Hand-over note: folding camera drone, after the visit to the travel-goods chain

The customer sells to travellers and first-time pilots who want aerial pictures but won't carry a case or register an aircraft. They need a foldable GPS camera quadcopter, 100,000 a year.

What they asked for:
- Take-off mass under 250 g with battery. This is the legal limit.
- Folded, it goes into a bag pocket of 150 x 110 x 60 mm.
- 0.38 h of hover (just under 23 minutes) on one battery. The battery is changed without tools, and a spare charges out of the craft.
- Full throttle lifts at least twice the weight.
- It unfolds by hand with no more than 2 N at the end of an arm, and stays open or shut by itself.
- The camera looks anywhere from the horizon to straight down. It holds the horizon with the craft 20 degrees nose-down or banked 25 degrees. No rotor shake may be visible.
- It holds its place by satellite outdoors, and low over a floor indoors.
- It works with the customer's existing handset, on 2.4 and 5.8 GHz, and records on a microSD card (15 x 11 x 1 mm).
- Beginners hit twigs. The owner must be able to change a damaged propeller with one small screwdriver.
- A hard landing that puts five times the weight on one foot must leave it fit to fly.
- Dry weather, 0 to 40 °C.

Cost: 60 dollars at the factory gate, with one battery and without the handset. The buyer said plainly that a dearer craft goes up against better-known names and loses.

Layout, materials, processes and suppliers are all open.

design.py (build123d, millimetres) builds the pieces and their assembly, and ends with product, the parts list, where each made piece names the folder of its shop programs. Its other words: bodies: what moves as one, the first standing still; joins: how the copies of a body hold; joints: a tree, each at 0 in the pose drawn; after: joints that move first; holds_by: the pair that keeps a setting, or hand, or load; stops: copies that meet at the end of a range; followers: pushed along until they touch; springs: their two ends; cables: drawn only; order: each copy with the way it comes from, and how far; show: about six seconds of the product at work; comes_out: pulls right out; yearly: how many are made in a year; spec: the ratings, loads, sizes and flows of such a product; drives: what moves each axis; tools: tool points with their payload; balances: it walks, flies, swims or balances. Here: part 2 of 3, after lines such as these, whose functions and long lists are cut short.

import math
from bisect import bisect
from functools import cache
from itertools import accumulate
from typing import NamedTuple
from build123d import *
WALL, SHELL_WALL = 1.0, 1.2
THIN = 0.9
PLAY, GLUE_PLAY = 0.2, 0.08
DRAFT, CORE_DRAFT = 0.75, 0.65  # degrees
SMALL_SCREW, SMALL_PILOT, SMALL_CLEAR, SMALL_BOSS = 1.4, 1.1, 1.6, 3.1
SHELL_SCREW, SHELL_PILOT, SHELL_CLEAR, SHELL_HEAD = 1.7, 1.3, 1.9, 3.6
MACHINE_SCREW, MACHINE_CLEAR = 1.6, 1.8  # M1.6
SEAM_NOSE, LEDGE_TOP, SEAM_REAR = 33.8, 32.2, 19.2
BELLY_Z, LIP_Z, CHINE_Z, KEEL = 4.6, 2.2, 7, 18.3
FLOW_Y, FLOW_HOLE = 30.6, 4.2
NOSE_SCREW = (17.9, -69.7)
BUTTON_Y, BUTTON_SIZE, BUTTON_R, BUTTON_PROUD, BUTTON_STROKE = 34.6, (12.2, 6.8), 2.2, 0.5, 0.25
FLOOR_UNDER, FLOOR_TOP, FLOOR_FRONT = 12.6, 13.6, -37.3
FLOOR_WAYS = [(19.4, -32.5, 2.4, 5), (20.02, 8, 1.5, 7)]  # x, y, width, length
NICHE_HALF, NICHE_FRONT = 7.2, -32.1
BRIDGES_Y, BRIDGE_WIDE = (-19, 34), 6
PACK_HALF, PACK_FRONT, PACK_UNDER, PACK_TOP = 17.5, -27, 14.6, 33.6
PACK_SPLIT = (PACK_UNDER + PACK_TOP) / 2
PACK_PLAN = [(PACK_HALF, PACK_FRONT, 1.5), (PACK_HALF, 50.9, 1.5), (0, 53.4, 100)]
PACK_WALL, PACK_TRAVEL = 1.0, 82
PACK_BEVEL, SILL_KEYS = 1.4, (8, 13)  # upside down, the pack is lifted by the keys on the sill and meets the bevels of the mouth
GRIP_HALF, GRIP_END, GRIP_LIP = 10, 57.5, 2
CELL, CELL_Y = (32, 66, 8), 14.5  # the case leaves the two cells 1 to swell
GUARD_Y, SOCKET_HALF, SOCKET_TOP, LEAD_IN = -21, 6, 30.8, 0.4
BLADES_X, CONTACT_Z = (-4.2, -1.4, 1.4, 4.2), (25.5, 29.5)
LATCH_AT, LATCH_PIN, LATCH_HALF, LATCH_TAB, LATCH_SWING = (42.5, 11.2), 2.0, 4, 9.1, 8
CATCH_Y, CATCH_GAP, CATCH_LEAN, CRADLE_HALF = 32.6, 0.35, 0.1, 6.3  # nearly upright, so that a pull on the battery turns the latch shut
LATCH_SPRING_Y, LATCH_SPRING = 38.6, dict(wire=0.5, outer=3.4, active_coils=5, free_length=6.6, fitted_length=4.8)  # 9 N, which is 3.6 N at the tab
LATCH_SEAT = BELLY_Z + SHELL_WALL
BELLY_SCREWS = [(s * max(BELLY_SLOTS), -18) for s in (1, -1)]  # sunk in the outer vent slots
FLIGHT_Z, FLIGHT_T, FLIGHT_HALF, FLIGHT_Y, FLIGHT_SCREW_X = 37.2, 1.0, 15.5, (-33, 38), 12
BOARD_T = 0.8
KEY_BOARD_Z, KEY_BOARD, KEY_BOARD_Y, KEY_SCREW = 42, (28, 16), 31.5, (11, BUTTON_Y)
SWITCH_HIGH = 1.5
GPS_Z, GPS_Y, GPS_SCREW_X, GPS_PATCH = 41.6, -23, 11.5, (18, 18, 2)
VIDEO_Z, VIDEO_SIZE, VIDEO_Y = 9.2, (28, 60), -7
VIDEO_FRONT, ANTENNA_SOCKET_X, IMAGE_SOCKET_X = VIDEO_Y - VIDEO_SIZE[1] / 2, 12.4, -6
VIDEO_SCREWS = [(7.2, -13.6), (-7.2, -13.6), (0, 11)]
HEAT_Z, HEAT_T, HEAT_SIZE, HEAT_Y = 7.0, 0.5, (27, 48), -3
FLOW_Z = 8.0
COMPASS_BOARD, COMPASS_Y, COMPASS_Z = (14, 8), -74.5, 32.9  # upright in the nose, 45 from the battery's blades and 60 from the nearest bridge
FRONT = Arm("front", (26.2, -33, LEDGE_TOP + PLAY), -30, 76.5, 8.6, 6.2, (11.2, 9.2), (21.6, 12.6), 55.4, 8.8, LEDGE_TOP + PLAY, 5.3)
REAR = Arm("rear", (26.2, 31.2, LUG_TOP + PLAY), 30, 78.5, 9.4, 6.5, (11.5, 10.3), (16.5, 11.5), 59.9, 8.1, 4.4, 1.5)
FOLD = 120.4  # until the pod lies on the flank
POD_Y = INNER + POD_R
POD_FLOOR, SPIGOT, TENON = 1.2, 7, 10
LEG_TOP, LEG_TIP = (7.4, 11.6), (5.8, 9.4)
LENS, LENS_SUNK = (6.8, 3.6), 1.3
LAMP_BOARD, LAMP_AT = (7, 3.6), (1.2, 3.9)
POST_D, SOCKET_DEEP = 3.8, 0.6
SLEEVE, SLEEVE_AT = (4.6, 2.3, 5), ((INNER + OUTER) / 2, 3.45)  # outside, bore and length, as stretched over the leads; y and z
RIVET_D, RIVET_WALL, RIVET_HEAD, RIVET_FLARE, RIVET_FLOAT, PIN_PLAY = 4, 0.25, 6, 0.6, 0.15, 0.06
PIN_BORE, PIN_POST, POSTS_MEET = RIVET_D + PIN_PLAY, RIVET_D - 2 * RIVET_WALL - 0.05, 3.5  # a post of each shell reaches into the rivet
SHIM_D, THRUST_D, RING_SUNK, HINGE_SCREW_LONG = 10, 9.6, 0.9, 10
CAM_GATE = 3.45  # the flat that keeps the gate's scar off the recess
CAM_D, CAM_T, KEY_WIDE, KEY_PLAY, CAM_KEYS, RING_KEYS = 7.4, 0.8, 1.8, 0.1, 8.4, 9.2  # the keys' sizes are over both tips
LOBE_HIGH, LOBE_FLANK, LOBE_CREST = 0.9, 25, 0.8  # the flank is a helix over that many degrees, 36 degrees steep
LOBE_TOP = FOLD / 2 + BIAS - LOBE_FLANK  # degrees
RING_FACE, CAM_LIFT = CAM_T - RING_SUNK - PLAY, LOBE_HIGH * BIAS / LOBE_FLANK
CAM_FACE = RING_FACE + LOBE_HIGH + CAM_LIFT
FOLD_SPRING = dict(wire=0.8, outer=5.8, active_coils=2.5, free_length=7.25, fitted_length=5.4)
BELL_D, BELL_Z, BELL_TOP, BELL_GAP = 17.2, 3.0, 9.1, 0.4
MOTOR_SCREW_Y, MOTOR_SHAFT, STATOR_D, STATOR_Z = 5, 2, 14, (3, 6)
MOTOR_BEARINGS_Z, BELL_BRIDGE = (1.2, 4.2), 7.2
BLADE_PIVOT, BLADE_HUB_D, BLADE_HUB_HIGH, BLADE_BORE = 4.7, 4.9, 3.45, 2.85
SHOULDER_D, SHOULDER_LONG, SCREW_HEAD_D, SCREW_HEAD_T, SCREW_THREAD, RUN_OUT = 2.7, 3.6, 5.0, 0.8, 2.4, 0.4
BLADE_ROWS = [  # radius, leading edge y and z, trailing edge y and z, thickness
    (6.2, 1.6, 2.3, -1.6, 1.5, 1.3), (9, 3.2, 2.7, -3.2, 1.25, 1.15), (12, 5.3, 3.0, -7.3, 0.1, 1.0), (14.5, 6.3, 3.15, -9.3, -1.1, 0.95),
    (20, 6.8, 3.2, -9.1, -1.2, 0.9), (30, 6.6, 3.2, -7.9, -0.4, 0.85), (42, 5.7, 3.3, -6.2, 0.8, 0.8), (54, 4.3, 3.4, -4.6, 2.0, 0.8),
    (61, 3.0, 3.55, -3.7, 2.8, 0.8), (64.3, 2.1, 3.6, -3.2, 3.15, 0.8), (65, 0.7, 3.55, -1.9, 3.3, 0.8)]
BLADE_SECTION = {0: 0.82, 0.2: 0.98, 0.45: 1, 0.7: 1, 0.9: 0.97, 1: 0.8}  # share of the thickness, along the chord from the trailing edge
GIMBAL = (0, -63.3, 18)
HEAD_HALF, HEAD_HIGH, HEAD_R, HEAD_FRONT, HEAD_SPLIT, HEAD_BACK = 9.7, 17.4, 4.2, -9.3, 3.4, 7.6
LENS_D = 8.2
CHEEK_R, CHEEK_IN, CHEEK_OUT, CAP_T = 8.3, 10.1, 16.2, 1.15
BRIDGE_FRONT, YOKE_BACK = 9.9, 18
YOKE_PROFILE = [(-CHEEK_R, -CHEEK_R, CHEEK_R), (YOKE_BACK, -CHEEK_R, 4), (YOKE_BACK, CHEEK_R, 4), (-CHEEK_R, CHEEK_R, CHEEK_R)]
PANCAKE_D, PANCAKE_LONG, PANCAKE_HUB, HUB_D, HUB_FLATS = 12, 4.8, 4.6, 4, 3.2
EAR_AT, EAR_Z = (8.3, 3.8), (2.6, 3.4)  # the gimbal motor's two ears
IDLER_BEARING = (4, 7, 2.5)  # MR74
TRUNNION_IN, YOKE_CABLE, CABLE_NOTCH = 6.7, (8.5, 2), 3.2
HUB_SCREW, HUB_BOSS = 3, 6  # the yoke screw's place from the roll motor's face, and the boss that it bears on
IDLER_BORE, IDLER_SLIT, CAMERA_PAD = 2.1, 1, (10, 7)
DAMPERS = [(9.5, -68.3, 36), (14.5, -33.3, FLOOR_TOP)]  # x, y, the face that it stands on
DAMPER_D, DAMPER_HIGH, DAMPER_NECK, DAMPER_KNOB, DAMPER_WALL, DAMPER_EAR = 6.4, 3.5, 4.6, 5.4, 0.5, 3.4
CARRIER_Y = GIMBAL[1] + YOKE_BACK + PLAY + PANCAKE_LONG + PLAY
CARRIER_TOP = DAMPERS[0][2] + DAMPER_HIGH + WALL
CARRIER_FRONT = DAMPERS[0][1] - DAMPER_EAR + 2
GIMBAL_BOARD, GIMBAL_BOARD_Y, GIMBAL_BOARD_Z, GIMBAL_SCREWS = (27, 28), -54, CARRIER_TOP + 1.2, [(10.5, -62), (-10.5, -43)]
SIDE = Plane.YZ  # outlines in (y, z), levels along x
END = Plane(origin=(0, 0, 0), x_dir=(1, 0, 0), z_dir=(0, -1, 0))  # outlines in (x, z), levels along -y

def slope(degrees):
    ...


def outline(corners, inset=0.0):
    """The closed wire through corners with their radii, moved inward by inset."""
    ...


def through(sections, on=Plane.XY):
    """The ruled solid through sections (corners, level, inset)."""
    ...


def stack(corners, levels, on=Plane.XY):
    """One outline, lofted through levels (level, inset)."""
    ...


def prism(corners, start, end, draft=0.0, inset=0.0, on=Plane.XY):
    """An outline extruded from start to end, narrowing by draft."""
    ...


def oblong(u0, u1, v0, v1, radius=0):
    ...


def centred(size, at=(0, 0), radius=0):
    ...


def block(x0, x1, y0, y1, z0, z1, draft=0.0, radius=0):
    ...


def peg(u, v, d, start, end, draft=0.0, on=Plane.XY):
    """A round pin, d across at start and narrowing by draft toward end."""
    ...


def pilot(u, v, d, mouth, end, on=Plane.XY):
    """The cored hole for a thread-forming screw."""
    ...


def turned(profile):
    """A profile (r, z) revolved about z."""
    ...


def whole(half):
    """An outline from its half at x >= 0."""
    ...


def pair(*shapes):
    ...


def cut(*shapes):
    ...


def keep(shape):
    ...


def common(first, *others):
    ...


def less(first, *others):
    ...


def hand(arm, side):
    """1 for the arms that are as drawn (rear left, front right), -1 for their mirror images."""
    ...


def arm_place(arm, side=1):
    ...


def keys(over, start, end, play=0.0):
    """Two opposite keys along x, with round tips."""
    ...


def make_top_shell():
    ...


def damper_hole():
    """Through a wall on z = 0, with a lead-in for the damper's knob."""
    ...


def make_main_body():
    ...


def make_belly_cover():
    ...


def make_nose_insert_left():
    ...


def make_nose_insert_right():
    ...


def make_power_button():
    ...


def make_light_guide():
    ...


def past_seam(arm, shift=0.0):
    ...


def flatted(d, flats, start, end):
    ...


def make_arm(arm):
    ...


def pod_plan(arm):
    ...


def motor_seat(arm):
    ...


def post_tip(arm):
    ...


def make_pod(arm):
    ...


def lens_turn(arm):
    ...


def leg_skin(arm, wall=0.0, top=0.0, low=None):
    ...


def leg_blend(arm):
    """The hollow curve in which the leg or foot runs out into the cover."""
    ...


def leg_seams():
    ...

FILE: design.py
def make_leg(arm):
    """The pod's cover, with the front leg or the rear foot."""
    at = Pos(arm.reach + arm.foot_x, POD_Y, 0) * Rot(0, 0, lens_turn(arm))
    with BuildPart() as part:
        add(common(prism(pod_plan(arm), 0, WALL, inset=WALL + 0.1), past_seam(arm, 0.1)))
        add(less(leg_skin(arm), *leg_seams()) if arm is FRONT else leg_skin(arm))
        add(common(leg_blend(arm), prism(pod_plan(arm), -2, 0, inset=WALL + 0.1)))
        cut(leg_skin(arm, WALL if arm is REAR else THIN, WALL + 0.5, post_tip(arm)))
        cut(at * prism(centred(LENS, radius=0.8), -arm.foot - 1, post_tip(arm) - WALL, inset=-0.1))
        cut(at * peg(0, 0, SMALL_CLEAR, -arm.foot, post_tip(arm) + 0.1))
        cut(*(at * prism(centred((1.2, 2), (s * 2.4, 0), 0.4), -arm.foot, post_tip(arm) + 0.1) for s in (1, -1)))  # light windows
    return part.part


def make_lamp_lens():
    with BuildPart() as part:
        with BuildSketch():
            RectangleRounded(*LENS, 0.8)
            Circle(SMALL_CLEAR / 2, mode=Mode.SUBTRACT)
        extrude(amount=WALL)
    return part.part


def lobed_disc():
    """A disc under z = 0 with two lobes on it, along x. Their flanks are radial at every height, so that two such discs bear on a face."""
    def sector(degrees):
        cos, sin = math.cos(math.radians(degrees / 2)), math.sin(math.radians(degrees / 2))
        return [(r * cos, s * r * sin) for r, s in ((1.5, -1), (6, -1), (6, 1), (1.5, 1))]

    with BuildPart() as part:
        add(through([(sector(LOBE_TOP + 2 * LOBE_FLANK), 0, 0), (sector(LOBE_TOP), LOBE_HIGH, 0)]))
        fillet(part.edges().group_by(Axis.Z)[-1].sort_by(Axis.X)[1:3], LOBE_CREST)
        mirror(about=Plane.YZ)
        add(block(-CAM_D, CAM_D, -CAM_D, CAM_D, -CAM_T, 0))
        keep(turned([(PIN_BORE / 2, -CAM_T), (CAM_D / 2, -CAM_T), (CAM_D / 2, 1), (PIN_BORE / 2, 1)]))
    return part.part


def make_detent_cam():
    with BuildPart() as part:
        add(lobed_disc())
        add(list(keys(CAM_KEYS, -CAM_T, LOBE_HIGH - 0.2).cut(peg(0, 0, CAM_D - 0.2, -1, 1)).solids()))
        cut(block(-CAM_D, CAM_D, CAM_GATE, CAM_D, -1, 1))
    return part.part


def rivet_flare(wall=0.0):
    """The cone that the rivet's end is set into, from the ring's underside."""
    r = RIVET_D / 2 - wall
    return [(r + RIVET_FLARE + 0.05 - 0.4 * wall, 0), (r, RIVET_FLARE + 0.05 - 0.4 * wall)]


def make_detent_ring():
    with BuildPart() as part:
        add(lobed_disc())
        add(Rot(0, 0, 90) * keys(RING_KEYS, -CAM_T, 0))
        cut(peg(0, 0, PIN_BORE, -CAM_T, 1), Pos(0, 0, -CAM_T) * turned([(0, 0), *rivet_flare(), (0, rivet_flare()[1][1])]))
    return part.part


def rivet_long(arm):
    return RING_SUNK + PLAY + arm.root + PLAY + RIVET_FLOAT


def make_hinge_rivet(arm):  # as set; z from the detent ring's underside
    r, top = RIVET_D / 2, rivet_long(arm)
    with BuildPart() as part:
        add(turned([*rivet_flare(), (r, top), (RIVET_HEAD / 2, top), (RIVET_HEAD / 2, top + RIVET_WALL), (r - RIVET_WALL, top + RIVET_WALL, 0.4), *reversed(rivet_flare(RIVET_WALL))]))
    return part.part


def ring(outer, inner, start, end):
    with BuildPart() as part:
        with BuildSketch(Plane.XY.offset(start)):
            Circle(outer / 2)
            Circle(inner / 2, mode=Mode.SUBTRACT)
        extrude(amount=end - start)
    return part.part


def make_fold_spring():
    return ring(FOLD_SPRING["outer"], FOLD_SPRING["outer"] - 2 * FOLD_SPRING["wire"], 0, FOLD_SPRING["fitted_length"])


def make_shim():
    return ring(SHIM_D, RIVET_D + 0.1, 0, PLAY)


def make_lead_sleeve():  # grips the leads, and is squeezed into the pod's spigot
    return ring(*SLEEVE[:2], 0, SLEEVE[2])


def make_front_right_arm():
    return make_arm(FRONT)


def make_front_left_arm():
    return mirror(make_arm(FRONT), Plane.XZ)


def make_rear_left_arm():
    return make_arm(REAR)


def make_rear_right_arm():
    return mirror(make_arm(REAR), Plane.XZ)


def make_front_right_pod():
    return make_pod(FRONT)


def make_front_left_pod():
    return mirror(make_pod(FRONT), Plane.XZ)


def make_rear_left_pod():
    return make_pod(REAR)


def make_rear_right_pod():
    return mirror(make_pod(REAR), Plane.XZ)


def make_right_leg():
    return make_leg(FRONT)


def make_left_leg():
    return mirror(make_leg(FRONT), Plane.XZ)


def make_left_foot():
    return make_leg(REAR)


def make_right_foot():
    return mirror(make_leg(REAR), Plane.XZ)


# ---------------------------------------------------------------- rotors


def camber(row, t):
    """A point of a blade's mean line, from the trailing edge (t = 0) to the leading edge (t = 1)."""
    r, y1, z1, y0, z0, _ = row
    return Vector(r - BLADE_PIVOT, y0 + (y1 - y0) * t, z0 + (z1 - z0) * t + 0.18 * (y1 - y0) * t * (1 - t))


def blade_rows():
    """The rows, smoothed by cutting their corners twice and taken at even steps: a loft through uneven sections ripples."""
    rows, count = BLADE_ROWS, 26
    for _ in range(2):
        rows = [rows[0], *(tuple(u + (v - u) * t for u, v in zip(a, b)) for a, b in zip(rows, rows[1:]) for t in (0.25, 0.75)), rows[-1]]
    run = [0, *accumulate(math.dist(a[:5], b[:5]) for a, b in zip(rows, rows[1:]))]
    spots = [(min(bisect(run, s := run[-1] * k / count), len(rows) - 1), s) for k in range(count + 1)]
    return [tuple(u + (v - u) * (s - run[i - 1]) / (run[i] - run[i - 1]) for u, v in zip(rows[i - 1], rows[i])) for i, s in spots]


def blade_section(row):
    half = [Vector(0, 0, row[5] * share / 2) for share in BLADE_SECTION.values()]
    upper, lower = ([camber(row, t) + h * s for t, h in zip(BLADE_SECTION, half)] for s in (1, -1))
    faces = [Edge.make_spline(points, parameters=list(BLADE_SECTION)) for points in (upper, lower)]
    return Wire([faces[0], Edge.make_line(upper[-1], lower[-1]), faces[1], Edge.make_line(lower[0], upper[0])])


def make_blade_ccw():
    with BuildPart() as part:
        add(Solid.make_loft([blade_section(row) for row in blade_rows()]))
        add(peg(0, 0, BLADE_HUB_D, 0, BLADE_HUB_HIGH, 0.5))
        cut(peg(0, 0, BLADE_BORE, 0, BLADE_HUB_HIGH + 1))
    return part.part


def make_blade_cw():
    return mirror(make_blade_ccw(), Plane.XZ)


CROSS = whole([(0.3, -1.2), (0.3, -0.3), (1.2, -0.3), (1.2, 0.3), (0.3, 0.3), (0.3, 1.2)])
CROSS_DEEP = 1.2


def make_blade_screw():
    top = SHOULDER_LONG + SCREW_HEAD_T
    with BuildPart() as part:
        add(turned([(0, -SCREW_THREAD), (0.8, -SCREW_THREAD), (1, 0.2 - SCREW_THREAD), (1, 0), (SHOULDER_D / 2, 0), (SHOULDER_D / 2, SHOULDER_LONG),
                    (SCREW_HEAD_D / 2, SHOULDER_LONG, 0.2), (SCREW_HEAD_D / 2, top, 0.3), (0, top)]))
        cut(prism(CROSS, top - CROSS_DEEP, top))
    return part.part


def make_motor_base():
    with BuildPart() as part:
        add(turned([(2.5, 0), (7.4, 0), (7.4, 2), (3.1, 2), (3.1, 6.7), (2.5, 6.7)]))
        with Locations((0, MOTOR_SCREW_Y, 0), (0, -MOTOR_SCREW_Y, 0)):
            Hole(MACHINE_SCREW / 2)
        cut(block(-8, -4, -1.8, 1.8, 0, 2))
    return part.part


def make_motor_stator():
    with BuildPart() as part:
        with BuildSketch(Plane.XY.offset(STATOR_Z[0])):
            Circle(4)
            with PolarLocations(5, 9):
                Rectangle(3, 1.2)
            with PolarLocations(6.8, 9):
                Rectangle(1, 3.6)
            Circle(STATOR_D / 2, mode=Mode.INTERSECT)
            Circle(3.1, mode=Mode.SUBTRACT)
        extrude(amount=STATOR_Z[1] - STATOR_Z[0])
    return part.part


def make_motor_winding():
    low, high = STATOR_Z
    with BuildPart() as part:
        coil = less(prism(oblong(-1.3, 1.3, low - 0.4, high + 0.4, 0.6), 4.05, 6.2, on=SIDE), block(3, 7, -0.6, 0.6, low, high))
        add([coil.rotate(Axis.Z, 40 * k) for k in range(9)])
        add(less(peg(0, 0, 9.4, low - 0.7, low - 0.2), peg(0, 0, 8, 0, high)))
    return part.part


def make_motor_bearing():  # 2 x 5 x 2.5
    return ring(5, MOTOR_SHAFT + 0.02, 0, 2.5)


def make_motor_bell():
    r, bridge, boss = BELL_D / 2, BELL_BRIDGE, BELL_TOP - SCREW_THREAD - 0.05
    with BuildPart() as part:
        add(turned([(r - 0.55, BELL_Z), (r, BELL_Z), (r, BELL_TOP, 0.5), (r - 1.6, BELL_TOP), (r - 1.9, bridge), (r - 0.55, bridge)]))
        add(common(block(-r, r, -2.1, 2.1, bridge, BELL_TOP), peg(0, 0, BELL_D - 2, 0, 10)))
        add([peg(0, 0, 6, bridge, BELL_TOP), peg(0, 0, 2.8, MOTOR_BEARINGS_Z[1] + 2.52, bridge), peg(0, 0, MOTOR_SHAFT, 0.3, bridge)])
        add(peg(0, 0, 3.2, MOTOR_BEARINGS_Z[0] - 0.35, MOTOR_BEARINGS_Z[0] - 0.02))
        cut(less(peg(0, 0, MOTOR_SHAFT + 0.4, BELL_TOP - 0.2, 10), peg(0, 0, MOTOR_SHAFT, 0, 11)))
        add(pair(peg(BLADE_PIVOT, 0, 2.9, boss, bridge)))
        cut(*pair(peg(BLADE_PIVOT, 0, 2, boss, BELL_TOP), peg(BLADE_PIVOT, 0, 2.1, BELL_TOP - RUN_OUT, BELL_TOP)))
    return part.part


def make_motor_magnets():
    with BuildPart() as part:
        with BuildSketch(Plane.XY.offset(BELL_Z)):
            Circle(BELL_D / 2 - 0.55)
            Circle(STATOR_D / 2 + 0.15, mode=Mode.SUBTRACT)
            with PolarLocations(STATOR_D / 2 + 0.3, 12):
                Rectangle(1, 0.6, mode=Mode.SUBTRACT)
        extrude(amount=STATOR_Z[1] + 0.2 - BELL_Z)
    return part.part


# ---------------------------------------------------------------- gimbal


def head_skin(wall=0.0):
    plan = centred((2 * HEAD_HALF, HEAD_HIGH), radius=HEAD_R)
    return stack(plan, [(-HEAD_SPLIT - wall, wall), (-HEAD_FRONT - 0.6 - 0.6 * wall, 0.3 + wall), (-HEAD_FRONT - wall, 0.9 + 0.6 * wall)], END)


def head_back(wall=0.0):
    full, small = centred((2 * HEAD_HALF, HEAD_HIGH), radius=HEAD_R), centred((2 * HEAD_HALF - 2, 10.4), radius=3.4)
    return through([(full, -HEAD_SPLIT + wall, wall), (full, -HEAD_SPLIT - 0.5 + 0.45 * wall, wall + 0.01), (small, -HEAD_BACK + wall, 0.8 * wall)], END)


def trunnion_holes(reach=HEAD_HALF + 1):
    keyed = flatted(HUB_D + GLUE_PLAY, HUB_FLATS + GLUE_PLAY, TRUNNION_IN - 0.5, reach).moved(SIDE.location)
    return [keyed, peg(0, 0, HUB_D, 0.5 - TRUNNION_IN, -reach, on=SIDE)]


def make_camera_front():
    with BuildPart() as part:
        add(head_skin())
        cut(head_skin(WALL))
        # sockets for the tilt motor's hub and the idler pivot, and the collar round the lens
        socket = prism([(HEAD_FRONT + 0.5, -3.2), (3.05, -3.05, 3), (3.05, 3.05, 3), (HEAD_FRONT + 0.5, 3.2)], TRUNNION_IN - 1, HEAD_HALF, on=SIDE)
        add(pair(common(socket, prism(oblong(TRUNNION_IN, 12, -5, 5), -3.1, 12, -DRAFT, 0.15, END), head_skin(WALL / 2))))
        add(peg(0, 0, LENS_D + 2, -HEAD_FRONT - 0.5, -HEAD_FRONT - 3, on=END))
        cut(peg(0, 0, LENS_D, 0, 12, on=END), *trunnion_holes())
    return part.part


def make_camera_back():
    with BuildPart() as part:
        add(head_back())
        cut(head_back(WALL + 0.15))
        for s in (1, -1):
            z0, z1 = sorted((s * (HEAD_HIGH / 2 - WALL - 0.1), s * (HEAD_HIGH / 2 - 2 * WALL - 0.2)))
            add(less(prism(oblong(-4, 4, z0, z1), 1.2 - HEAD_SPLIT, -HEAD_BACK, on=END), less(block(-9, 9, HEAD_SPLIT, 9, -9, 9), head_back(WALL / 2))))
    return part.part


def make_camera_module():
    with BuildPart() as part:
        add(prism(centred((14, 12), radius=2), -HEAD_SPLIT, -HEAD_SPLIT - 0.8, on=END))
        add(prism(centred((10, 10)), -HEAD_SPLIT, 2, on=END))
        add(peg(0, 0, LENS_D - 0.1, 2, -HEAD_FRONT - 0.8, on=END))
    return part.part


def make_camera_pad():  # carries the module's heat into the head's back; as squeezed
    with BuildPart() as part:
        add(prism(centred(CAMERA_PAD), -HEAD_SPLIT - BOARD_T, WALL + 0.15 - HEAD_BACK, on=END))
    return part.part


def make_camera_glass():
    with BuildPart() as part:
        add(turned([(0, 0), (LENS_D / 2 - 0.05, 0), (LENS_D / 2 - 0.05, 0.6), (2.3, 0.6), (2, 0.35), (1.2, 0.35), (0.9, 0.6, 1), (0, 0.6)]))
    return part.part


def yoke_skin(wall=0.0):
    lean = CHEEK_OUT * slope(1) * (-1 if wall else 1)
    inset, end = wall + (0.4 if wall else -0.2), CHEEK_OUT + wall
    return stack(YOKE_PROFILE, [(-end, inset + lean), (0, inset), (end, inset + lean)], SIDE)


def yoke_plan(inset=0.0):
    """The yoke with its caps, seen from above: the cheeks turn in toward the back."""
    x = CHEEK_OUT + CAP_T
    return prism(whole([(x, -20), (x, YOKE_BACK - 5.5, 6), (x - 7, YOKE_BACK + 4)]), -12, 12, inset=inset)


def head_room(wall=0.0, front=-12):
    """Between the cheeks. Its back is a shallow V, for the draft of the bridge's inside."""
    x, back = CHEEK_IN - 0.1 + wall, BRIDGE_FRONT + wall
    return prism(whole([(0, back + x * slope(DRAFT)), (x, back), (x + (back - front) * slope(CORE_DRAFT) * (not wall), front)]), -12, 12)


def yoke_holes(reach=0.0):
    """From the front: a core-out. From behind: the roll hub's socket. From above: the counterbore of the screw that goes into the hub's flat."""
    socket, screw = YOKE_BACK + PLAY - PANCAKE_HUB, YOKE_BACK + PLAY - HUB_SCREW
    front = [peg(0, 0, 3.6, WALL - socket, 1 - BRIDGE_FRONT, on=END)]
    behind = [flatted(HUB_D + 0.1, HUB_FLATS + 0.1, -socket, -YOKE_BACK - 1 - reach).moved(END.location)]
    above = [peg(0, screw, MACHINE_CLEAR, HUB_FLATS / 2, HUB_BOSS / 2), peg(0, screw, 3.4, HUB_BOSS / 2, CHEEK_R + 1 + reach, -0.5)]
    return front, behind, above


def cable_notch():
    """Open to the side, so that a lead is laid in with its plug on; the cheek cap shuts it."""
    x, z = YOKE_CABLE
    near, far = CABLE_NOTCH / 2, CABLE_NOTCH / 2 + 0.15
    return prism([(x - near, z - near, 1.5), (CHEEK_OUT, z - far), (CHEEK_OUT, z + far), (x - near, z + near, 1.5)], 2.5 - YOKE_BACK, -YOKE_BACK - 1, on=END)

def make_yoke():
    bore, outer, wide = IDLER_BEARING
    wall = CHEEK_IN + WALL + 0.1
    with BuildPart() as part:
        add(yoke_skin())
        keep(yoke_plan(CAP_T))
        cut(head_room(), less(yoke_skin(WALL), head_room(WALL + 0.15)))
        # boss for the roll hub, bosses for the tilt motor, seat for the idler bearing
        add([peg(0, 0, HUB_BOSS, -BRIDGE_FRONT - 0.5, 0.5 - YOKE_BACK, on=END), block(-2.7, 2.7, YOKE_BACK - HUB_SCREW - 2.5, YOKE_BACK - 0.5, 0, CHEEK_R - 0.5)])
        add([peg(EAR_AT[0], s * EAR_AT[1], SMALL_BOSS, wall - 0.5, wall + 0.1 + EAR_Z[0], DRAFT, SIDE) for s in (1, -1)])
        add(peg(0, 0, outer + 2.1, 0.5 - wall, -wall - wide, DRAFT, SIDE))
        cut(*(pilot(EAR_AT[0], s * EAR_AT[1], SMALL_PILOT, wall + 0.2 + EAR_Z[0], CHEEK_IN - 0.5, SIDE) for s in (1, -1)))
        cut(peg(0, 0, bore + 2, -CHEEK_OUT, CHEEK_OUT, on=SIDE), peg(0, 0, outer + GLUE_PLAY, -wall, -CHEEK_OUT, on=SIDE))
        cut(*sum(yoke_holes(), []), *pair(cable_notch()))
    return part.part


def make_cheek_cap():
    face = CHEEK_OUT + CAP_T
    with BuildPart() as part:
        add(stack(YOKE_PROFILE, [(CHEEK_OUT - 5, 0), (CHEEK_OUT + 0.9, 0.07), (face + 0.01, 0.3)], SIDE))
        keep(yoke_plan())
        cut(yoke_plan(CAP_T), block(0, CHEEK_IN + 2.7, -20, 20, -10, 10))
        add(peg(0, 0, 2 * CHEEK_R - 1.8, face - 0.5, face + 0.12, on=SIDE))
        lip = less(*(prism(YOKE_PROFILE, CHEEK_OUT - WALL, CHEEK_OUT + 0.1, inset=WALL + 0.2 + w, on=SIDE) for w in (0, WALL)))
        add(common(lip, block(0, 20, -9, 5, -9, 9)))
    return part.part


def make_idler_pivot():  # slit, to go over the camera's leads once their plugs have passed the bearing end-on
    r, bore, long = (HUB_D - GLUE_PLAY) / 2, IDLER_BORE / 2, CHEEK_IN + WALL + 0.1 + IDLER_BEARING[2] - TRUNNION_IN
    with BuildPart() as part:
        add(turned([(bore, -THIN), (2.5, -THIN), (2.5, 0), (r, 0), (r, long - 0.3), (r - 0.25, long), (bore - (long + THIN) * slope(0.5), long)]))
        cut(block(-3, 0, -IDLER_SLIT / 2, IDLER_SLIT / 2, long, -THIN, -0.5))
    return part.part


def make_idler_inner_ring():
    return ring(5.1, IDLER_BEARING[0], 0, IDLER_BEARING[2])


def make_idler_outer_ring():
    return ring(IDLER_BEARING[1], 5.2, 0, IDLER_BEARING[2])


def make_gimbal_stator():  # z from the bell's face toward the base
    with BuildPart() as part:
        add([peg(0, 0, PANCAKE_D, PANCAKE_LONG - 0.8, PANCAKE_LONG), peg(0, 0, 4.6, 1, PANCAKE_LONG)])
        with BuildSketch(Plane.XY.offset(1.2)):
            with PolarLocations(3.4, 9):
                Rectangle(2.6, 1.5)
        extrude(amount=2.2)
        add(block(5, 7, -1.5, 1.5, PANCAKE_LONG - 0.8, PANCAKE_LONG))
        add(block(6.4, 7.2, -1.5, 1.5, EAR_Z[0], PANCAKE_LONG))
        add(block(6.4, EAR_AT[0] + 1.5, -EAR_AT[1] - 1.5, EAR_AT[1] + 1.5, *EAR_Z, radius=1.4))
        cut(peg(0, 0, 2.04, 0, PANCAKE_LONG), *(peg(EAR_AT[0], s * EAR_AT[1], SMALL_CLEAR, 0, PANCAKE_LONG) for s in (1, -1)))
    return part.part


def make_gimbal_rotor():
    with BuildPart() as part:
        add(turned([(0, 0), (PANCAKE_D / 2, 0), (PANCAKE_D / 2, 3.7), (4.95, 3.7), (4.95, 0.8), (1, 0.8), (1, PANCAKE_LONG - 0.2), (0, PANCAKE_LONG - 0.2)]))
        add(flatted(HUB_D, HUB_FLATS, -PANCAKE_HUB, 0))
        cut(peg(0, -HUB_SCREW, MACHINE_SCREW, -HUB_D, HUB_D, on=END))
    return part.part


def carrier_bosses(d, start, end):
    return [peg(s * EAR_AT[1], GIMBAL[2] + EAR_AT[0], d, -start, -end, on=END) for s in (1, -1)]


def carrier_window():
    """The way for the roll motor's lead."""
    return prism(oblong(-3, 3, 29.5, 35.5, 1), -CARRIER_Y + 1, -CARRIER_Y - 2, on=END)


def make_gimbal_carrier():
    (x0, y0, _), (x1, y1, z1) = DAMPERS
    foot, ear = z1 + DAMPER_HIGH, CARRIER_Y - PLAY - PANCAKE_LONG + EAR_Z[1]
    with BuildPart() as part:
        add(prism(whole([(x0 + DAMPER_EAR, y0 - DAMPER_EAR, 3.2), (14, -60, 5), (14, CARRIER_Y + WALL)]), CARRIER_TOP - WALL, CARRIER_TOP))
        add(through([(oblong(-x1 - DAMPER_EAR, x1 + DAMPER_EAR, CARRIER_Y + 0.25, CARRIER_Y + WALL + 0.25), foot, 0), (oblong(-14, 14, CARRIER_Y, CARRIER_Y + WALL), CARRIER_TOP - 0.5, 0)]))
        inner, outer, back = x1 - DAMPER_EAR, x1 + DAMPER_EAR, y1 + DAMPER_EAR
        add(pair(prism([(inner, CARRIER_Y + 0.5), (outer, CARRIER_Y + 0.5), (outer, back, 3.3), (inner, back, 3.3)], foot, foot + WALL)))
        add(carrier_bosses(SMALL_BOSS, ear, CARRIER_Y + 0.6))
        add(pair(block(EAR_AT[1] - 1.7, EAR_AT[1] + 1.7, CARRIER_Y + 0.6, CARRIER_Y + 2.2, foot, GIMBAL[2] + EAR_AT[0] + 1.7, DRAFT)))
        cut(*carrier_bosses(SMALL_PILOT, ear, CARRIER_Y + 3), carrier_window())
        add([peg(x, y, SMALL_BOSS, CARRIER_TOP - 2, GIMBAL_BOARD_Z) for x, y in GIMBAL_SCREWS])
        add([peg(-x, y, 2, CARRIER_TOP - 0.5, GIMBAL_BOARD_Z) for x, y in GIMBAL_SCREWS])
        cut(*(peg(x, y, SMALL_PILOT, CARRIER_TOP - 3, GIMBAL_BOARD_Z) for x, y in GIMBAL_SCREWS))
        cut(block(-7, 7, -62, -43, CARRIER_TOP - 2, CARRIER_TOP + 1, radius=2))
        cut(block(DAMPER_EAR - x0, x0 - DAMPER_EAR, COMPASS_Y, CARRIER_FRONT, CARRIER_TOP - 2, CARRIER_TOP + 1, radius=1))
        cut(*pair(*(Pos(x, y, z + DAMPER_HIGH) * damper_hole() for x, y, z in DAMPERS)))
    return part.part


def damper_ends(half):
    """A line (r, z) from the damper's lower end, and its mirror image up to the other end."""
    return [*half, *((r, DAMPER_HIGH - z, *bend) for r, z, *bend in reversed(half))]


def damper_core(beyond=0.0):
    bore, belly = DAMPER_NECK / 2 - DAMPER_WALL, DAMPER_D / 2 - DAMPER_WALL
    return turned(damper_ends([(0, -2 - beyond), (bore, -2 - beyond), (bore, 1.3, 0.2), (belly, 1.5, 0.2)]))


def make_damper():  # a hollow ball of 30 Shore A, 0.5 N/mm: the gimbal rings at 50 Hz, a third of the rotors' 150, and gets an eighth of their shake
    neck, knob, belly = DAMPER_NECK / 2, DAMPER_KNOB / 2, DAMPER_D / 2
    with BuildPart() as part:
        add(turned(damper_ends([(0, -2), (neck - 0.1, -2), (knob, -1.3), (knob, -WALL), (neck, -WALL), (neck, 0), (knob, 0), (knob, 0.25),
                                (neck, 0.5), (neck, 0.9), (belly, 1.1, 0.6)])))
        cut(damper_core())
    return part.part


# ---------------------------------------------------------------- battery and latch


def pack_half(end, wall=0.0):
    way = math.copysign(1, end - PACK_SPLIT)
    return prism(whole(PACK_PLAN), PACK_SPLIT - way * wall, end - way * wall, 0.6, wall)


def make_battery_tray():
    runner = FLOOR_TOP + 0.05
    with BuildPart() as part:
        add(pack_half(PACK_UNDER))
        cut(pack_half(PACK_UNDER, PACK_WALL))
        add(pair(prism([(PACK_FRONT + 1, PACK_UNDER + 0.1), (PACK_FRONT + 3, runner), (50, runner), (50, PACK_UNDER + 0.1)], 14.5, 15.5, on=SIDE)))
        catch = CATCH_Y - CATCH_GAP
        add(prism([(catch - 2.3, PACK_UNDER + 0.1), (catch - 1.1, runner + 0.05), (catch, runner + 0.05), (catch + CATCH_LEAN, PACK_UNDER + 0.1)], -6, 6, on=SIDE))
        # the grip, with a lip for a finger to hook behind
        add(block(-GRIP_HALF, GRIP_HALF, 51.3, GRIP_END, PACK_SPLIT, PACK_SPLIT - SHELL_WALL, DRAFT, 0.5).cut(pack_half(PACK_UNDER, THIN / 2)))
        add(block(-GRIP_HALF, GRIP_HALF, GRIP_END - SHELL_WALL, GRIP_END, PACK_SPLIT, PACK_SPLIT - SHELL_WALL - GRIP_LIP, DRAFT, 0.5))
        for y0, y1 in ((PACK_FRONT + 2, GUARD_Y - 0.1), (CELL_Y + CELL[1] / 2 + 0.3, 49.2)):  # tongues that locate the lid
            tongue = block(PACK_HALF - 2.3, PACK_HALF - 0.4, y0, y1, PACK_UNDER + 0.5, PACK_SPLIT + 1.5, CORE_DRAFT)
            add(pair(less(tongue, block(PACK_HALF - PACK_WALL - 0.1, PACK_HALF, y0, y1, PACK_SPLIT, PACK_TOP))))
    return part.part


def socket_window(grow=0.0):
    return prism(whole([(SOCKET_HALF + 0.2, PACK_SPLIT - 1), (SOCKET_HALF + 0.1, SOCKET_TOP + 0.1)]), -PACK_FRONT - 1.5, -PACK_FRONT + 30, inset=-grow, on=END)


def lid_skin(wall=0.0):
    x = PACK_HALF - 0.1 - PACK_BEVEL
    return common(pack_half(PACK_TOP, wall), prism(whole([(x + 15, PACK_TOP - 15), (x - 3, PACK_TOP + 3)]), -60, 30, inset=wall, on=END))


def make_battery_lid():
    with BuildPart() as part:
        add(lid_skin())
        cut(lid_skin(PACK_WALL), socket_window())
    return part.part


def make_cell():
    with BuildPart() as part:
        add(prism(oblong(-CELL[0] / 2, CELL[0] / 2, 0, CELL[2], 1.5), -CELL[1] / 2, CELL[1] / 2, on=END))
    return part.part


def make_battery_guard():
    with BuildPart() as part:
        add(block(-15.4, 15.4, GUARD_Y, GUARD_Y + WALL, PACK_UNDER + PACK_WALL, PACK_TOP - PACK_WALL - 0.1))
        add(pair(block(2, 8, GUARD_Y - 1.2, GUARD_Y, 17, 22)))
        add(block(-SOCKET_HALF, SOCKET_HALF, PACK_FRONT, GUARD_Y, PACK_SPLIT + 0.05, SOCKET_TOP))
        levels = [(-PACK_FRONT, -LEAD_IN), (-PACK_FRONT - 2 * LEAD_IN, 0), (1 - GUARD_Y, 0)]
        cut(*(stack(oblong(x - 0.32, x + 0.32, CONTACT_Z[0] - 0.3, CONTACT_Z[1] + 0.3), levels, END) for x in BLADES_X))
    return part.part


def make_battery_connector():  # without the tails that are soldered into the flight board
    with BuildPart() as part:
        add(block(-NICHE_HALF + PLAY, NICHE_HALF - PLAY, NICHE_FRONT + 0.05, PACK_FRONT - 0.3, PACK_SPLIT, FLIGHT_Z))
        add([stack(oblong(x - 0.3, x + 0.3, *CONTACT_Z), [(1 - PACK_FRONT, 0), (2.1 - GUARD_Y, 0), (1.5 - GUARD_Y, 0.2)], END) for x in BLADES_X])
    return part.part


def make_battery_latch():
    y, z = LATCH_AT
    under, barb = LATCH_SEAT + LATCH_SPRING["fitted_length"], PACK_UNDER - 0.05
    lever = [(CATCH_Y, under), (y - 1.2, under), (y + 3.4, 5.2), (y + 5, 5.2), (y + 1.3, z + 1.2, 1), (y - 2.5, z + 0.9), (y - 4, FLOOR_UNDER), (y - 5.1, FLOOR_UNDER),
             (y - 6, z + 0.8), (CATCH_Y + 3.2, z + 0.8), (CATCH_Y + 3.2, FLOOR_TOP - 0.4), (CATCH_Y + 0.9, barb), (CATCH_Y + CATCH_LEAN, barb), (CATCH_Y, FLOOR_TOP)]
    tab = [(46.2, 4.4, 0.3), (53, 3.3, 0.4), (53, 4.9, 0.4), (46.2, 5.9, 0.3)]
    with BuildPart() as part:
        add([stack(shape, [(-half, half * slope(0.5)), (0, 0), (half, half * slope(0.5))], SIDE) for shape, half in ((lever, LATCH_HALF), (tab, LATCH_TAB))])
        add(peg(y, z, LATCH_PIN, -CRADLE_HALF, CRADLE_HALF, on=SIDE))
    return part.part


def make_latch_spring():
    return ring(LATCH_SPRING["outer"], LATCH_SPRING["outer"] - 2 * LATCH_SPRING["wire"], 0, LATCH_SPRING["fitted_length"])


# ---------------------------------------------------------------- boards, modules and screws

FLIGHT_PLAN = oblong(-FLIGHT_HALF, FLIGHT_HALF, *FLIGHT_Y, 2)
FLIGHT_HOLES = [(s * FLIGHT_SCREW_X, y) for y in BRIDGES_Y for s in (1, -1)]
KEY_PLAN, KEY_HOLES = centred(KEY_BOARD, (0, KEY_BOARD_Y), 1.5), [(s * KEY_SCREW[0], KEY_SCREW[1]) for s in (1, -1)]
GIMBAL_PLAN = centred(GIMBAL_BOARD, (0, GIMBAL_BOARD_Y), 2)
LAMP_PLAN = centred(LAMP_BOARD, radius=0.8)
COMPASS_PLAN = centred(COMPASS_BOARD, radius=0.8)
ARM_SOCKET_Y, LAMP_SOCKET_Y = {FRONT: -7.8, REAR: 22.8}, {FRONT: 2.3, REAR: 12.7}  # under the flight board's edges
PHASE_PINS = (-3, 1, 3)  # their places in the motor's socket
SOCKETS = {"gimbal": (-10.3, -30.7), "receiver": (10.5, -30.7), "video": (13.2, 7.5), "button": (-13.2, 11.3), "flow": (-13.2, 3), "compass": (11, -30.7)}
GIMBAL_SOCKETS = {"flight": (8.2, -42.3), "roll": (-2.3, -42.3), "tilt": (11.2, -53.5), "camera": (-11.2, -58)}
SUR_SIZE = (3.9, 1.75)  # depth and height of a JST SUR socket
KEY_SOCKET, COMPASS_SOCKET = (-11.5, 28.3), (2, 0.3)


def plate(plan, thick, holes=(), d=SMALL_CLEAR):
    with BuildPart() as part:
        with BuildSketch():
            add(Face(outline(plan)))
            if holes:
                with Locations(*holes):
                    Circle(d / 2, mode=Mode.SUBTRACT)
        extrude(amount=thick)
    return part.part


def make_flight_board():
    return plate(FLIGHT_PLAN, FLIGHT_T, FLIGHT_HOLES)


def make_button_board():
    return plate(KEY_PLAN, BOARD_T, KEY_HOLES)


def make_gimbal_board():
    return plate(GIMBAL_PLAN, BOARD_T, GIMBAL_SCREWS)


def make_compass_board():
    return plate(COMPASS_PLAN, BOARD_T)


def make_lamp_board():
    return plate(LAMP_PLAN, BOARD_T)


HEAT_PLAN = centred(HEAT_SIZE, (0, HEAT_Y), 2)


def make_heat_plate():
    return plate(HEAT_PLAN, HEAT_T, [*VIDEO_SCREWS, *BELLY_SCREWS], MACHINE_CLEAR)


def make_video_module():
    low = HEAT_Z + HEAT_T
    with BuildPart() as part:
        add(prism(centred(VIDEO_SIZE, (0, VIDEO_Y), 1.5), VIDEO_Z, VIDEO_Z + BOARD_T))
        add([block(-12, 12, -11, 8, low, VIDEO_Z), block(-12, -1, -29, -21, low, VIDEO_Z), block(3, 12, 10, 20, low, VIDEO_Z)])
        add([peg(x, y, 3.4, low, VIDEO_Z) for x, y in (*VIDEO_SCREWS, *BELLY_SCREWS)])
        add(block(-1, 10.7, VIDEO_FRONT + 0.2, -22.5, VIDEO_Z - 1.5, VIDEO_Z))  # microSD holder, open toward the camera
        # sockets, all in reach while the belly cover is off: two U.FL and the camera's in front of the heat plate, the flight board's at the left edge
        add(pair(peg(ANTENNA_SOCKET_X, FLOOR_WAYS[0][1], 2, VIDEO_Z - 1.25, VIDEO_Z)))
        add(block(IMAGE_SOCKET_X - 2.7, IMAGE_SOCKET_X + 2.7, VIDEO_FRONT, VIDEO_FRONT + SUR_SIZE[0], VIDEO_Z - SUR_SIZE[1], VIDEO_Z))
        y, top = FLOOR_WAYS[1][1], VIDEO_Z + BOARD_T
        add(block(VIDEO_SIZE[0] / 2 - SUR_SIZE[0], VIDEO_SIZE[0] / 2, y - 3.5, y + 3.5, top, top + SUR_SIZE[1]))
        cut(*(peg(x, y, SMALL_CLEAR, 0, 20) for x, y in VIDEO_SCREWS), *(peg(x, y, MACHINE_SCREW, 0, 20) for x, y in BELLY_SCREWS))
    return part.part


def make_flow_module():
    with BuildPart() as part:
        add(block(-7, 7, FLOW_Y - 6, FLOW_Y + 4.5, FLOW_Z, FLOW_Z + BOARD_T, radius=1))
        add(peg(0, FLOW_Y, 5, BELLY_Z + WALL + 0.05, FLOW_Z))
    return part.part


def make_gps_module():
    with BuildPart() as part:
        add(prism(centred((28, 20), (0, GPS_Y), 1.5), GPS_Z, GPS_Z + BOARD_T))
        add(prism(centred((14, 14), (0, GPS_Y)), GPS_Z - 1.2, GPS_Z))
        cut(*pair(peg(GPS_SCREW_X, GPS_Y, SMALL_CLEAR, 0, 50)))
    return part.part


def make_gps_patch():
    with BuildPart() as part:
        add(prism(centred(GPS_PATCH, (0, GPS_Y), 1.5), GPS_Z + BOARD_T, GPS_Z + BOARD_T + GPS_PATCH[2]))
    return part.part


def make_switch_body():
    with BuildPart() as part:
        Box(5.1, 5.1, 0.9, align=(Align.CENTER, Align.CENTER, Align.MIN))
        cut(peg(0, 0, 2.1, 0.5 - BUTTON_STROKE, 1))
    return part.part


def make_switch_plunger():
    with BuildPart() as part:
        add(peg(0, 0, 2, 0.5, SWITCH_HIGH))
    return part.part


def make_antenna():
    with BuildPart() as part:
        Box(2.4, 0.4, 22, align=(Align.CENTER, Align.MIN, Align.MAX))
    return part.part


def pan_screw(d, long, head, high, tip):
    with BuildPart() as part:
        add(turned([(0, -long), (tip[0] / 2, -long), (d / 2, tip[1] - long), (d / 2, 0), (head / 2, 0), (head / 2, high, high / 2), (0, high)]))
        cut(block(-head / 3.6, head / 3.6, -0.2, 0.2, high * 0.35, high), block(-0.2, 0.2, -head / 3.6, head / 3.6, high * 0.35, high))
    return part.part


def make_small_screw(long):
    return pan_screw(SMALL_SCREW, long, 2.7, 1.16, (0.3, 1.12))


def make_shell_screw():
    return pan_screw(SHELL_SCREW, 5, 3.2, 1.41, (0.3, 1.36))


def make_machine_screw(long):
    return pan_screw(MACHINE_SCREW, long, 3.2, 1.3, (1.2, 0.19))


# ---------------------------------------------------------------- where things stand

CORNERS = {"front left": (FRONT, 1), "front right": (FRONT, -1), "rear left": (REAR, 1), "rear right": (REAR, -1)}
FLIP = Rot(180, 0, 0)
AT_GIMBAL = Pos(*GIMBAL)
AT_COMPASS = Location(Plane((0, COMPASS_Y, COMPASS_Z + COMPASS_BOARD[1] / 2), (1, 0, 0), (0, 1, 0)))
ROLL_MOTOR = AT_GIMBAL * Location(Plane((0, YOKE_BACK + PLAY, 0), (0, 0, 1), (0, 1, 0)))
TILT_MOTOR = AT_GIMBAL * Location(Plane((CHEEK_IN + WALL + PLAY, 0, 0), (0, 1, 0), (1, 0, 0)))
IDLER = AT_GIMBAL * Pos(-CHEEK_IN - WALL - 0.1 - IDLER_BEARING[2], 0, 0) * SIDE.location


def on_arm(corner, x=0.0, y=0.0, z=0.0):
    """A place on an arm, in the coordinates of the arm as drawn."""
    arm, side = CORNERS[corner]
    return arm_place(arm, side) * Pos(x, hand(arm, side) * y, z)


def on_pod(corner, x=0.0, y=0.0, z=0.0):
    return on_arm(corner, CORNERS[corner][0].reach + x, POD_Y + y, z)


def on_motor(corner, z=0.0):
    return on_pod(corner, z=motor_seat(CORNERS[corner][0]) + z)


def on_bell(corner, z=0.0):
    return on_motor(corner, z) * Rot(0, 0, 90 * hand(*CORNERS[corner]))


def on_blade(corner, k, z=0.0):
    return on_bell(corner, BELL_TOP + z) * Rot(0, 0, 180 * k) * Pos(BLADE_PIVOT, 0, 0)


def on_lens(corner, z=0.0):
    arm = CORNERS[corner][0]
    return on_pod(corner, arm.foot_x, 0, post_tip(arm) - 2 * WALL + z) * Rot(0, 0, lens_turn(arm))


def on_antenna(corner):
    """Stuck to the inside of a front leg's side wall."""
    lean = math.degrees(math.atan((LEG_TOP[1] - LEG_TIP[1]) / 2 / FRONT.foot))
    turn = Rot(0, 0, 0 if hand(*CORNERS[corner]) > 0 else 180)
    return on_pod(corner, FRONT.foot_x, THIN + 0.04 - LEG_TOP[1] / 2 + slope(lean), -1) * turn * Rot(lean, 0, 0)


CCW = [corner for corner in CORNERS if hand(*CORNERS[corner]) > 0]
CW = [corner for corner in CORNERS if corner not in CCW]

if __name__ == "__main__":
    blade_ccw, blade_cw, blade_screw = make_blade_ccw(), make_blade_cw(), make_blade_screw()
    motor_base, motor_stator, motor_winding, motor_bearing = make_motor_base(), make_motor_stator(), make_motor_winding(), make_motor_bearing()
    motor_bell, motor_magnets = make_motor_bell(), make_motor_magnets()
    cam, fold_spring, shim, lens, lamp_board = make_detent_cam(), make_fold_spring(), make_shim(), make_lamp_lens(), make_lamp_board()
    gimbal_stator, gimbal_rotor, cheek_cap, damper = make_gimbal_stator(), make_gimbal_rotor(), make_cheek_cap(), make_damper()
    cell, antenna, sleeve, detent_ring = make_cell(), make_antenna(), make_lead_sleeve(), make_detent_ring()
    front_rivet, rear_rivet = make_hinge_rivet(FRONT), make_hinge_rivet(REAR)
    shell_screw, hinge_screw = make_shell_screw(), make_small_screw(HINGE_SCREW_LONG)
    motor_screw, long_machine_screw = make_machine_screw(3), make_machine_screw(4)
    screw_4, screw_5, screw_6 = (make_small_screw(long) for long in (4, 5, 6))
    here, switch = Location((0, 0, 0)), Pos(0, BUTTON_Y, KEY_BOARD_Z + BOARD_T)
    assembly = Compound(children=[
        here * make_main_body(),  # Main body-1
        here * make_top_shell(),  # Top shell-1
        here * make_belly_cover(),  # Belly cover-1
        here * make_nose_insert_left(),  # Nose insert left-1
        here * make_nose_insert_right(),  # Nose insert right-1
        here * make_power_button(),  # Power button-1
        here * make_light_guide(),  # Light guide-1
        on_arm("front left") * make_front_left_arm(),  # Front left arm-1
        on_arm("front right") * make_front_right_arm(),  # Front right arm-1
        on_arm("rear left") * make_rear_left_arm(),  # Rear left arm-1
        on_arm("rear right") * make_rear_right_arm(),  # Rear right arm-1
        on_arm("front left") * make_front_left_pod(),  # Front left pod-1
        on_arm("front right") * make_front_right_pod(),  # Front right pod-1
        on_arm("rear left") * make_rear_left_pod(),  # Rear left pod-1
        on_arm("rear right") * make_rear_right_pod(),  # Rear right pod-1
        on_arm("front left") * make_left_leg(),  # Left leg-1
        on_arm("front right") * make_right_leg(),  # Right leg-1
        on_arm("rear left") * make_left_foot(),  # Left foot-1
        on_arm("rear right") * make_right_foot(),  # Right foot-1
        *[on_lens(c) * lens for c in CORNERS],  # Lamp lens
        *[on_lens(c) * FLIP * screw_5 for c in CORNERS],  # Leg screw
        *[on_pod(c, *LAMP_AT, WALL + BOARD_T) * FLIP * lamp_board for c in CORNERS],  # Lamp board
        *[on_antenna(c) * antenna for c in list(CORNERS)[:2]],  # Antenna
        *[on_arm(c, CORNERS[c][0].seam - SPIGOT + 1, *SLEEVE_AT) * SIDE.location * sleeve for c in CORNERS],  # Lead sleeve
        *[on_arm(c, z=CAM_FACE) * Rot(0, 0, hand(*CORNERS[c]) * FOLD / 2) * FLIP * cam for c in CORNERS],  # Detent cam
        *[on_arm(c, z=RING_FACE) * detent_ring for c in CORNERS],  # Detent ring
        *[on_arm(c, z=CAM_FACE + CAM_T) * fold_spring for c in CORNERS],  # Fold spring
        *[on_arm(c, z=CORNERS[c][0].root) * shim for c in CORNERS],  # Shim
        *[on_arm(c, z=RING_FACE - CAM_T) * front_rivet for c in list(CORNERS)[:2]],  # Front hinge rivet
        *[on_arm(c, z=RING_FACE - CAM_T) * rear_rivet for c in list(CORNERS)[2:]],  # Rear hinge rivet
        *[on_arm(c, z=-PLAY - SOCKET_DEEP - WALL) * FLIP * hinge_screw for c in CORNERS],  # Hinge screw
        *[on_motor(c) * motor_base for c in CORNERS],  # Motor base
        *[on_motor(c) * motor_stator for c in CORNERS],  # Motor stator
        *[on_motor(c) * motor_winding for c in CORNERS],  # Motor winding
        *[on_motor(c, z) * motor_bearing for c in CORNERS for z in MOTOR_BEARINGS_Z],  # Motor bearing
        *[on_bell(c) * motor_bell for c in CORNERS],  # Motor bell
        *[on_bell(c) * motor_magnets for c in CORNERS],  # Motor magnets
        *[on_motor(c, -POD_FLOOR) * Pos(0, s * MOTOR_SCREW_Y, 0) * FLIP * motor_screw for c in CORNERS for s in (1, -1)],  # Motor screw
        *[on_blade(c, k, 0.03) * blade_ccw for c in CCW for k in (0, 1)],  # Blade CCW
        *[on_blade(c, k, 0.03) * blade_cw for c in CW for k in (0, 1)],  # Blade CW
        *[on_blade(c, k) * blade_screw for c in CORNERS for k in (0, 1)],  # Blade screw
        here * make_gimbal_carrier(),  # Gimbal carrier-1
        *[Pos(s * x, y, z) * damper for x, y, z in DAMPERS for s in (1, -1)],  # Damper
        *[place * gimbal_stator for place in (ROLL_MOTOR, TILT_MOTOR)],  # Gimbal stator
        *[place * gimbal_rotor for place in (ROLL_MOTOR * Rot(0, 0, 90), TILT_MOTOR)],  # Gimbal rotor
        *[ROLL_MOTOR * Pos(EAR_AT[0], s * EAR_AT[1], EAR_Z[0]) * FLIP * screw_4 for s in (1, -1)],  # Roll motor screw
        *[TILT_MOTOR * Pos(EAR_AT[0], s * EAR_AT[1], EAR_Z[1]) * screw_4 for s in (1, -1)],  # Tilt motor screw
        AT_GIMBAL * Pos(0, YOKE_BACK + PLAY - HUB_SCREW, HUB_BOSS / 2) * long_machine_screw,  # Yoke screw-1
        AT_GIMBAL * make_yoke(),  # Yoke-1
        *[AT_GIMBAL * Rot(0, turn, 0) * cheek_cap for turn in (0, 180)],  # Cheek cap
        IDLER * make_idler_outer_ring(),  # Idler outer ring-1
        IDLER * make_idler_inner_ring(),  # Idler inner ring-1
        IDLER * make_idler_pivot(),  # Idler pivot-1
        AT_GIMBAL * make_camera_front(),  # Camera front-1
        AT_GIMBAL * make_camera_back(),  # Camera back-1
        AT_GIMBAL * make_camera_module(),  # Camera module-1
        AT_GIMBAL * make_camera_pad(),  # Camera pad-1
        AT_GIMBAL * Pos(0, HEAD_FRONT + 0.8, 0) * END.location * make_camera_glass(),  # Camera glass-1
        Pos(0, 0, GIMBAL_BOARD_Z) * make_gimbal_board(),  # Gimbal board-1
        *[Pos(x, y, GIMBAL_BOARD_Z + BOARD_T) * screw_4 for x, y in GIMBAL_SCREWS],  # Gimbal board screw
        Pos(0, 0, FLIGHT_Z) * make_flight_board(),  # Flight board-1
        *[Pos(x, y, FLIGHT_Z + FLIGHT_T) * screw_4 for x, y in FLIGHT_HOLES],  # Flight board screw
        AT_COMPASS * make_compass_board(),  # Compass board-1
        here * make_battery_connector(),  # Battery connector-1
        Pos(0, 0, KEY_BOARD_Z) * make_button_board(),  # Button board-1
        *[Pos(x, y, KEY_BOARD_Z) * FLIP * screw_4 for x, y in KEY_HOLES],  # Button board screw
        switch * make_switch_body(),  # Switch body-1
        switch * make_switch_plunger(),  # Switch plunger-1
        here * make_gps_module(),  # GPS receiver-1
        here * make_gps_patch(),  # GPS patch-1
        *[Pos(s * GPS_SCREW_X, GPS_Y, GPS_Z) * FLIP * screw_4 for s in (1, -1)],  # GPS screw
        here * make_video_module(),  # Video module-1
        Pos(0, 0, HEAT_Z) * make_heat_plate(),  # Heat plate-1
        *[Pos(x, y, HEAT_Z) * FLIP * screw_6 for x, y in VIDEO_SCREWS],  # Video screw
        here * make_flow_module(),  # Flow sensor-1
        here * make_battery_latch(),  # Battery latch-1
        Pos(0, LATCH_SPRING_Y, LATCH_SEAT) * make_latch_spring(),  # Latch spring-1
        *[Pos(x, y, HEAT_Z - WALL) * FLIP * long_machine_screw for x, y in BELLY_SCREWS],  # Belly screw
        *[Pos(s * NOSE_SCREW[0], NOSE_SCREW[1], SEAM_NOSE - SOCKET_DEEP - WALL) * FLIP * shell_screw for s in (1, -1)],  # Shell screw
        here * make_battery_tray(),  # Battery tray-1
        here * make_battery_lid(),  # Battery lid-1
        *[Pos(0, CELL_Y, PACK_UNDER + PACK_WALL + 0.02 + k * (CELL[2] + 0.03)) * cell for k in (0, 1)],  # Cell
        here * make_battery_guard(),  # Battery guard-1
    ])


# ---------------------------------------------------------------- the product

GREY, DARK = "#b4b9c1 plastic", "#3a3a3c plastic"
MOTOR = "brushless outrunner motor 1403, 2700 KV, 7.4 V, 3.4 A continuous and 5 A peak, with crimped leads"
GIMBAL_MOTOR = "brushless gimbal motor 1002, 7.4 V, 0.4 A, with Hall angle sensors and keyed plug"
SWITCH = "tact switch 5.1 x 5.1 x 1.5, 1.6 N, 12 V 50 mA"
GPS = "GNSS receiver module with 18 x 18 x 2 patch and plugged lead, 3.3 V 50 mA"
CAMERA = "camera module 1/3 inch with lens and inertial sensor, 3.3 V 0.6 W"
NUMBER = {corner: k + 1 for k, corner in enumerate(CORNERS)}

COVER = dict(zip(CORNERS, ("Left leg-1", "Right leg-1", "Left foot-1", "Right foot-1")))
UP, DOWN, AFT, AHEAD, LEFT, RIGHT = [0, 0, 1], [0, 0, -1], [0, 1, 0], [0, -1, 0], [1, 0, 0], [-1, 0, 0]


def made(name, material, finish):
    return {name: {"folder": name.lower().replace(" ", "_"), "material": material, "finish": finish}}


def bought(name, what, material, finish, grams, **more):
    return {name: {"bought": what, "material": material, "finish": finish, "grams": grams, **more}}


def tapped(d, pitch, start, end):
    return {"male": False, "d": d, "pitch": pitch, "from": list(start), "to": list(end)}


def copies(name, count):
    return [f"{name}-{k + 1}" for k in range(count)]


def spot(place, x=0.0, y=0.0, z=0.0):
    return [round(v, 3) for v in (place * Pos(x, y, z)).position]


def way(place, x=0.0, y=0.0, z=0.0):
    return [round(v, 4) for v in (place * Pos(x, y, z)).position - place.position]


def own(name, corner):
    return f"{name}-{NUMBER[corner]}"


def both(name, corner):
    return [f"{name}-{2 * NUMBER[corner] - k}" for k in (1, 0)]


def handed(name, corner):
    return f"{corner.capitalize()} {name}-1"


def rivet(corner):
    return f"{CORNERS[corner][0].name.capitalize()} hinge rivet-{2 - NUMBER[corner] % 2}"


def blade(corner, k):
    name, among = ("Blade CCW", CCW) if corner in CCW else ("Blade CW", CW)
    return f"{name}-{2 * among.index(corner) + k + 1}"


def motor_fixed(corner):
    return [own("Motor base", corner), own("Motor stator", corner), own("Motor winding", corner), *both("Motor bearing", corner)]


def motor_moving(corner):
    return [own("Motor bell", corner), own("Motor magnets", corner)]


def put(what, side=None, travel=15, **more):
    return {"put": [what] if isinstance(what, str) else what, **({"from": side, "travel": travel} if side else {}), **more}


def arm_steps(c):
    arm = CORNERS[c][0]
    cover = [put(COVER[c]), put(own("Lamp board", c), UP), *([put(own("Antenna", c), way(on_antenna(c), z=1), 30)] if arm is FRONT else [])]
    return [{"group": f"{c} cover", "steps": cover},
            {"group": f"{c} arm", "steps": [
                put(handed("pod", c)), put(motor_fixed(c) + motor_moving(c), UP), put(both("Motor screw", c), DOWN, 45), put(own("Lead sleeve", c), DOWN),
                put(handed("arm", c), way(on_arm(c), -1)), put(f"@{c} cover", DOWN, 45), put(own("Lamp lens", c), DOWN), put(own("Leg screw", c), DOWN),
                put(own("Shim", c), UP), *(put(own(name, c), DOWN) for name in ("Fold spring", "Detent cam", "Detent ring")), put(rivet(c), UP)]}]


# Rotor and blade angles at which the blades lie along a folding arm.
STOWED = {FRONT: (0, 112, -70), REAR: (-32, 112, -70)}
BLADE_SWING = [-75, 129.5]  # from the bell to the other blade


def stowed(*corners):
    return {f"{c} {part}": angle for c in corners for part, angle in zip(("rotor", "blade 1", "blade 2"), STOWED[CORNERS[c][0]]) if angle}


def arm_joints(c):
    arm, side = CORNERS[c]
    spin, pivot = [0, 0, hand(arm, side)], spot(on_arm(c))
    behind = c.replace("front", "rear")
    first = stowed(c) if arm is REAR else {**stowed(behind), f"{behind} fold": FOLD, **stowed(c)}
    return [
        {"name": f"{c} fold", "type": "hinge", "on": "frame", "moves": f"{c} arm", "at": pivot, "axis": [0, 0, -spin[2]], "range": [0, FOLD],
         "holds_by": [own("Detent cam", c), own("Detent ring", c)], "after": first, "lifted": True},
        {"name": f"{c} detent", "type": "slide", "on": f"{c} arm", "moves": f"{c} cam", "at": pivot, "axis": UP, "range": [0, LOBE_HIGH - CAM_LIFT]},
        {"name": f"{c} rotor", "type": "hinge", "on": f"{c} arm", "moves": f"{c} bell", "at": spot(on_motor(c)), "axis": spin},
        *({"name": f"{c} blade {k + 1}", "type": "hinge", "on": f"{c} bell", "moves": f"{c} blade {k + 1}", "at": spot(on_blade(c, k)), "axis": spin,
           "range": BLADE_SWING, "holds_by": "load"} for k in (0, 1))]


def via(body, at, heading, place=Location()):
    """A point of a cable's way."""
    return [body, spot(place, *at), way(place, *Vector(heading).normalized())]


def cable(d, colour, *points):
    return {"d": d, "finish": f"{colour} rubber", "through": list(points)}
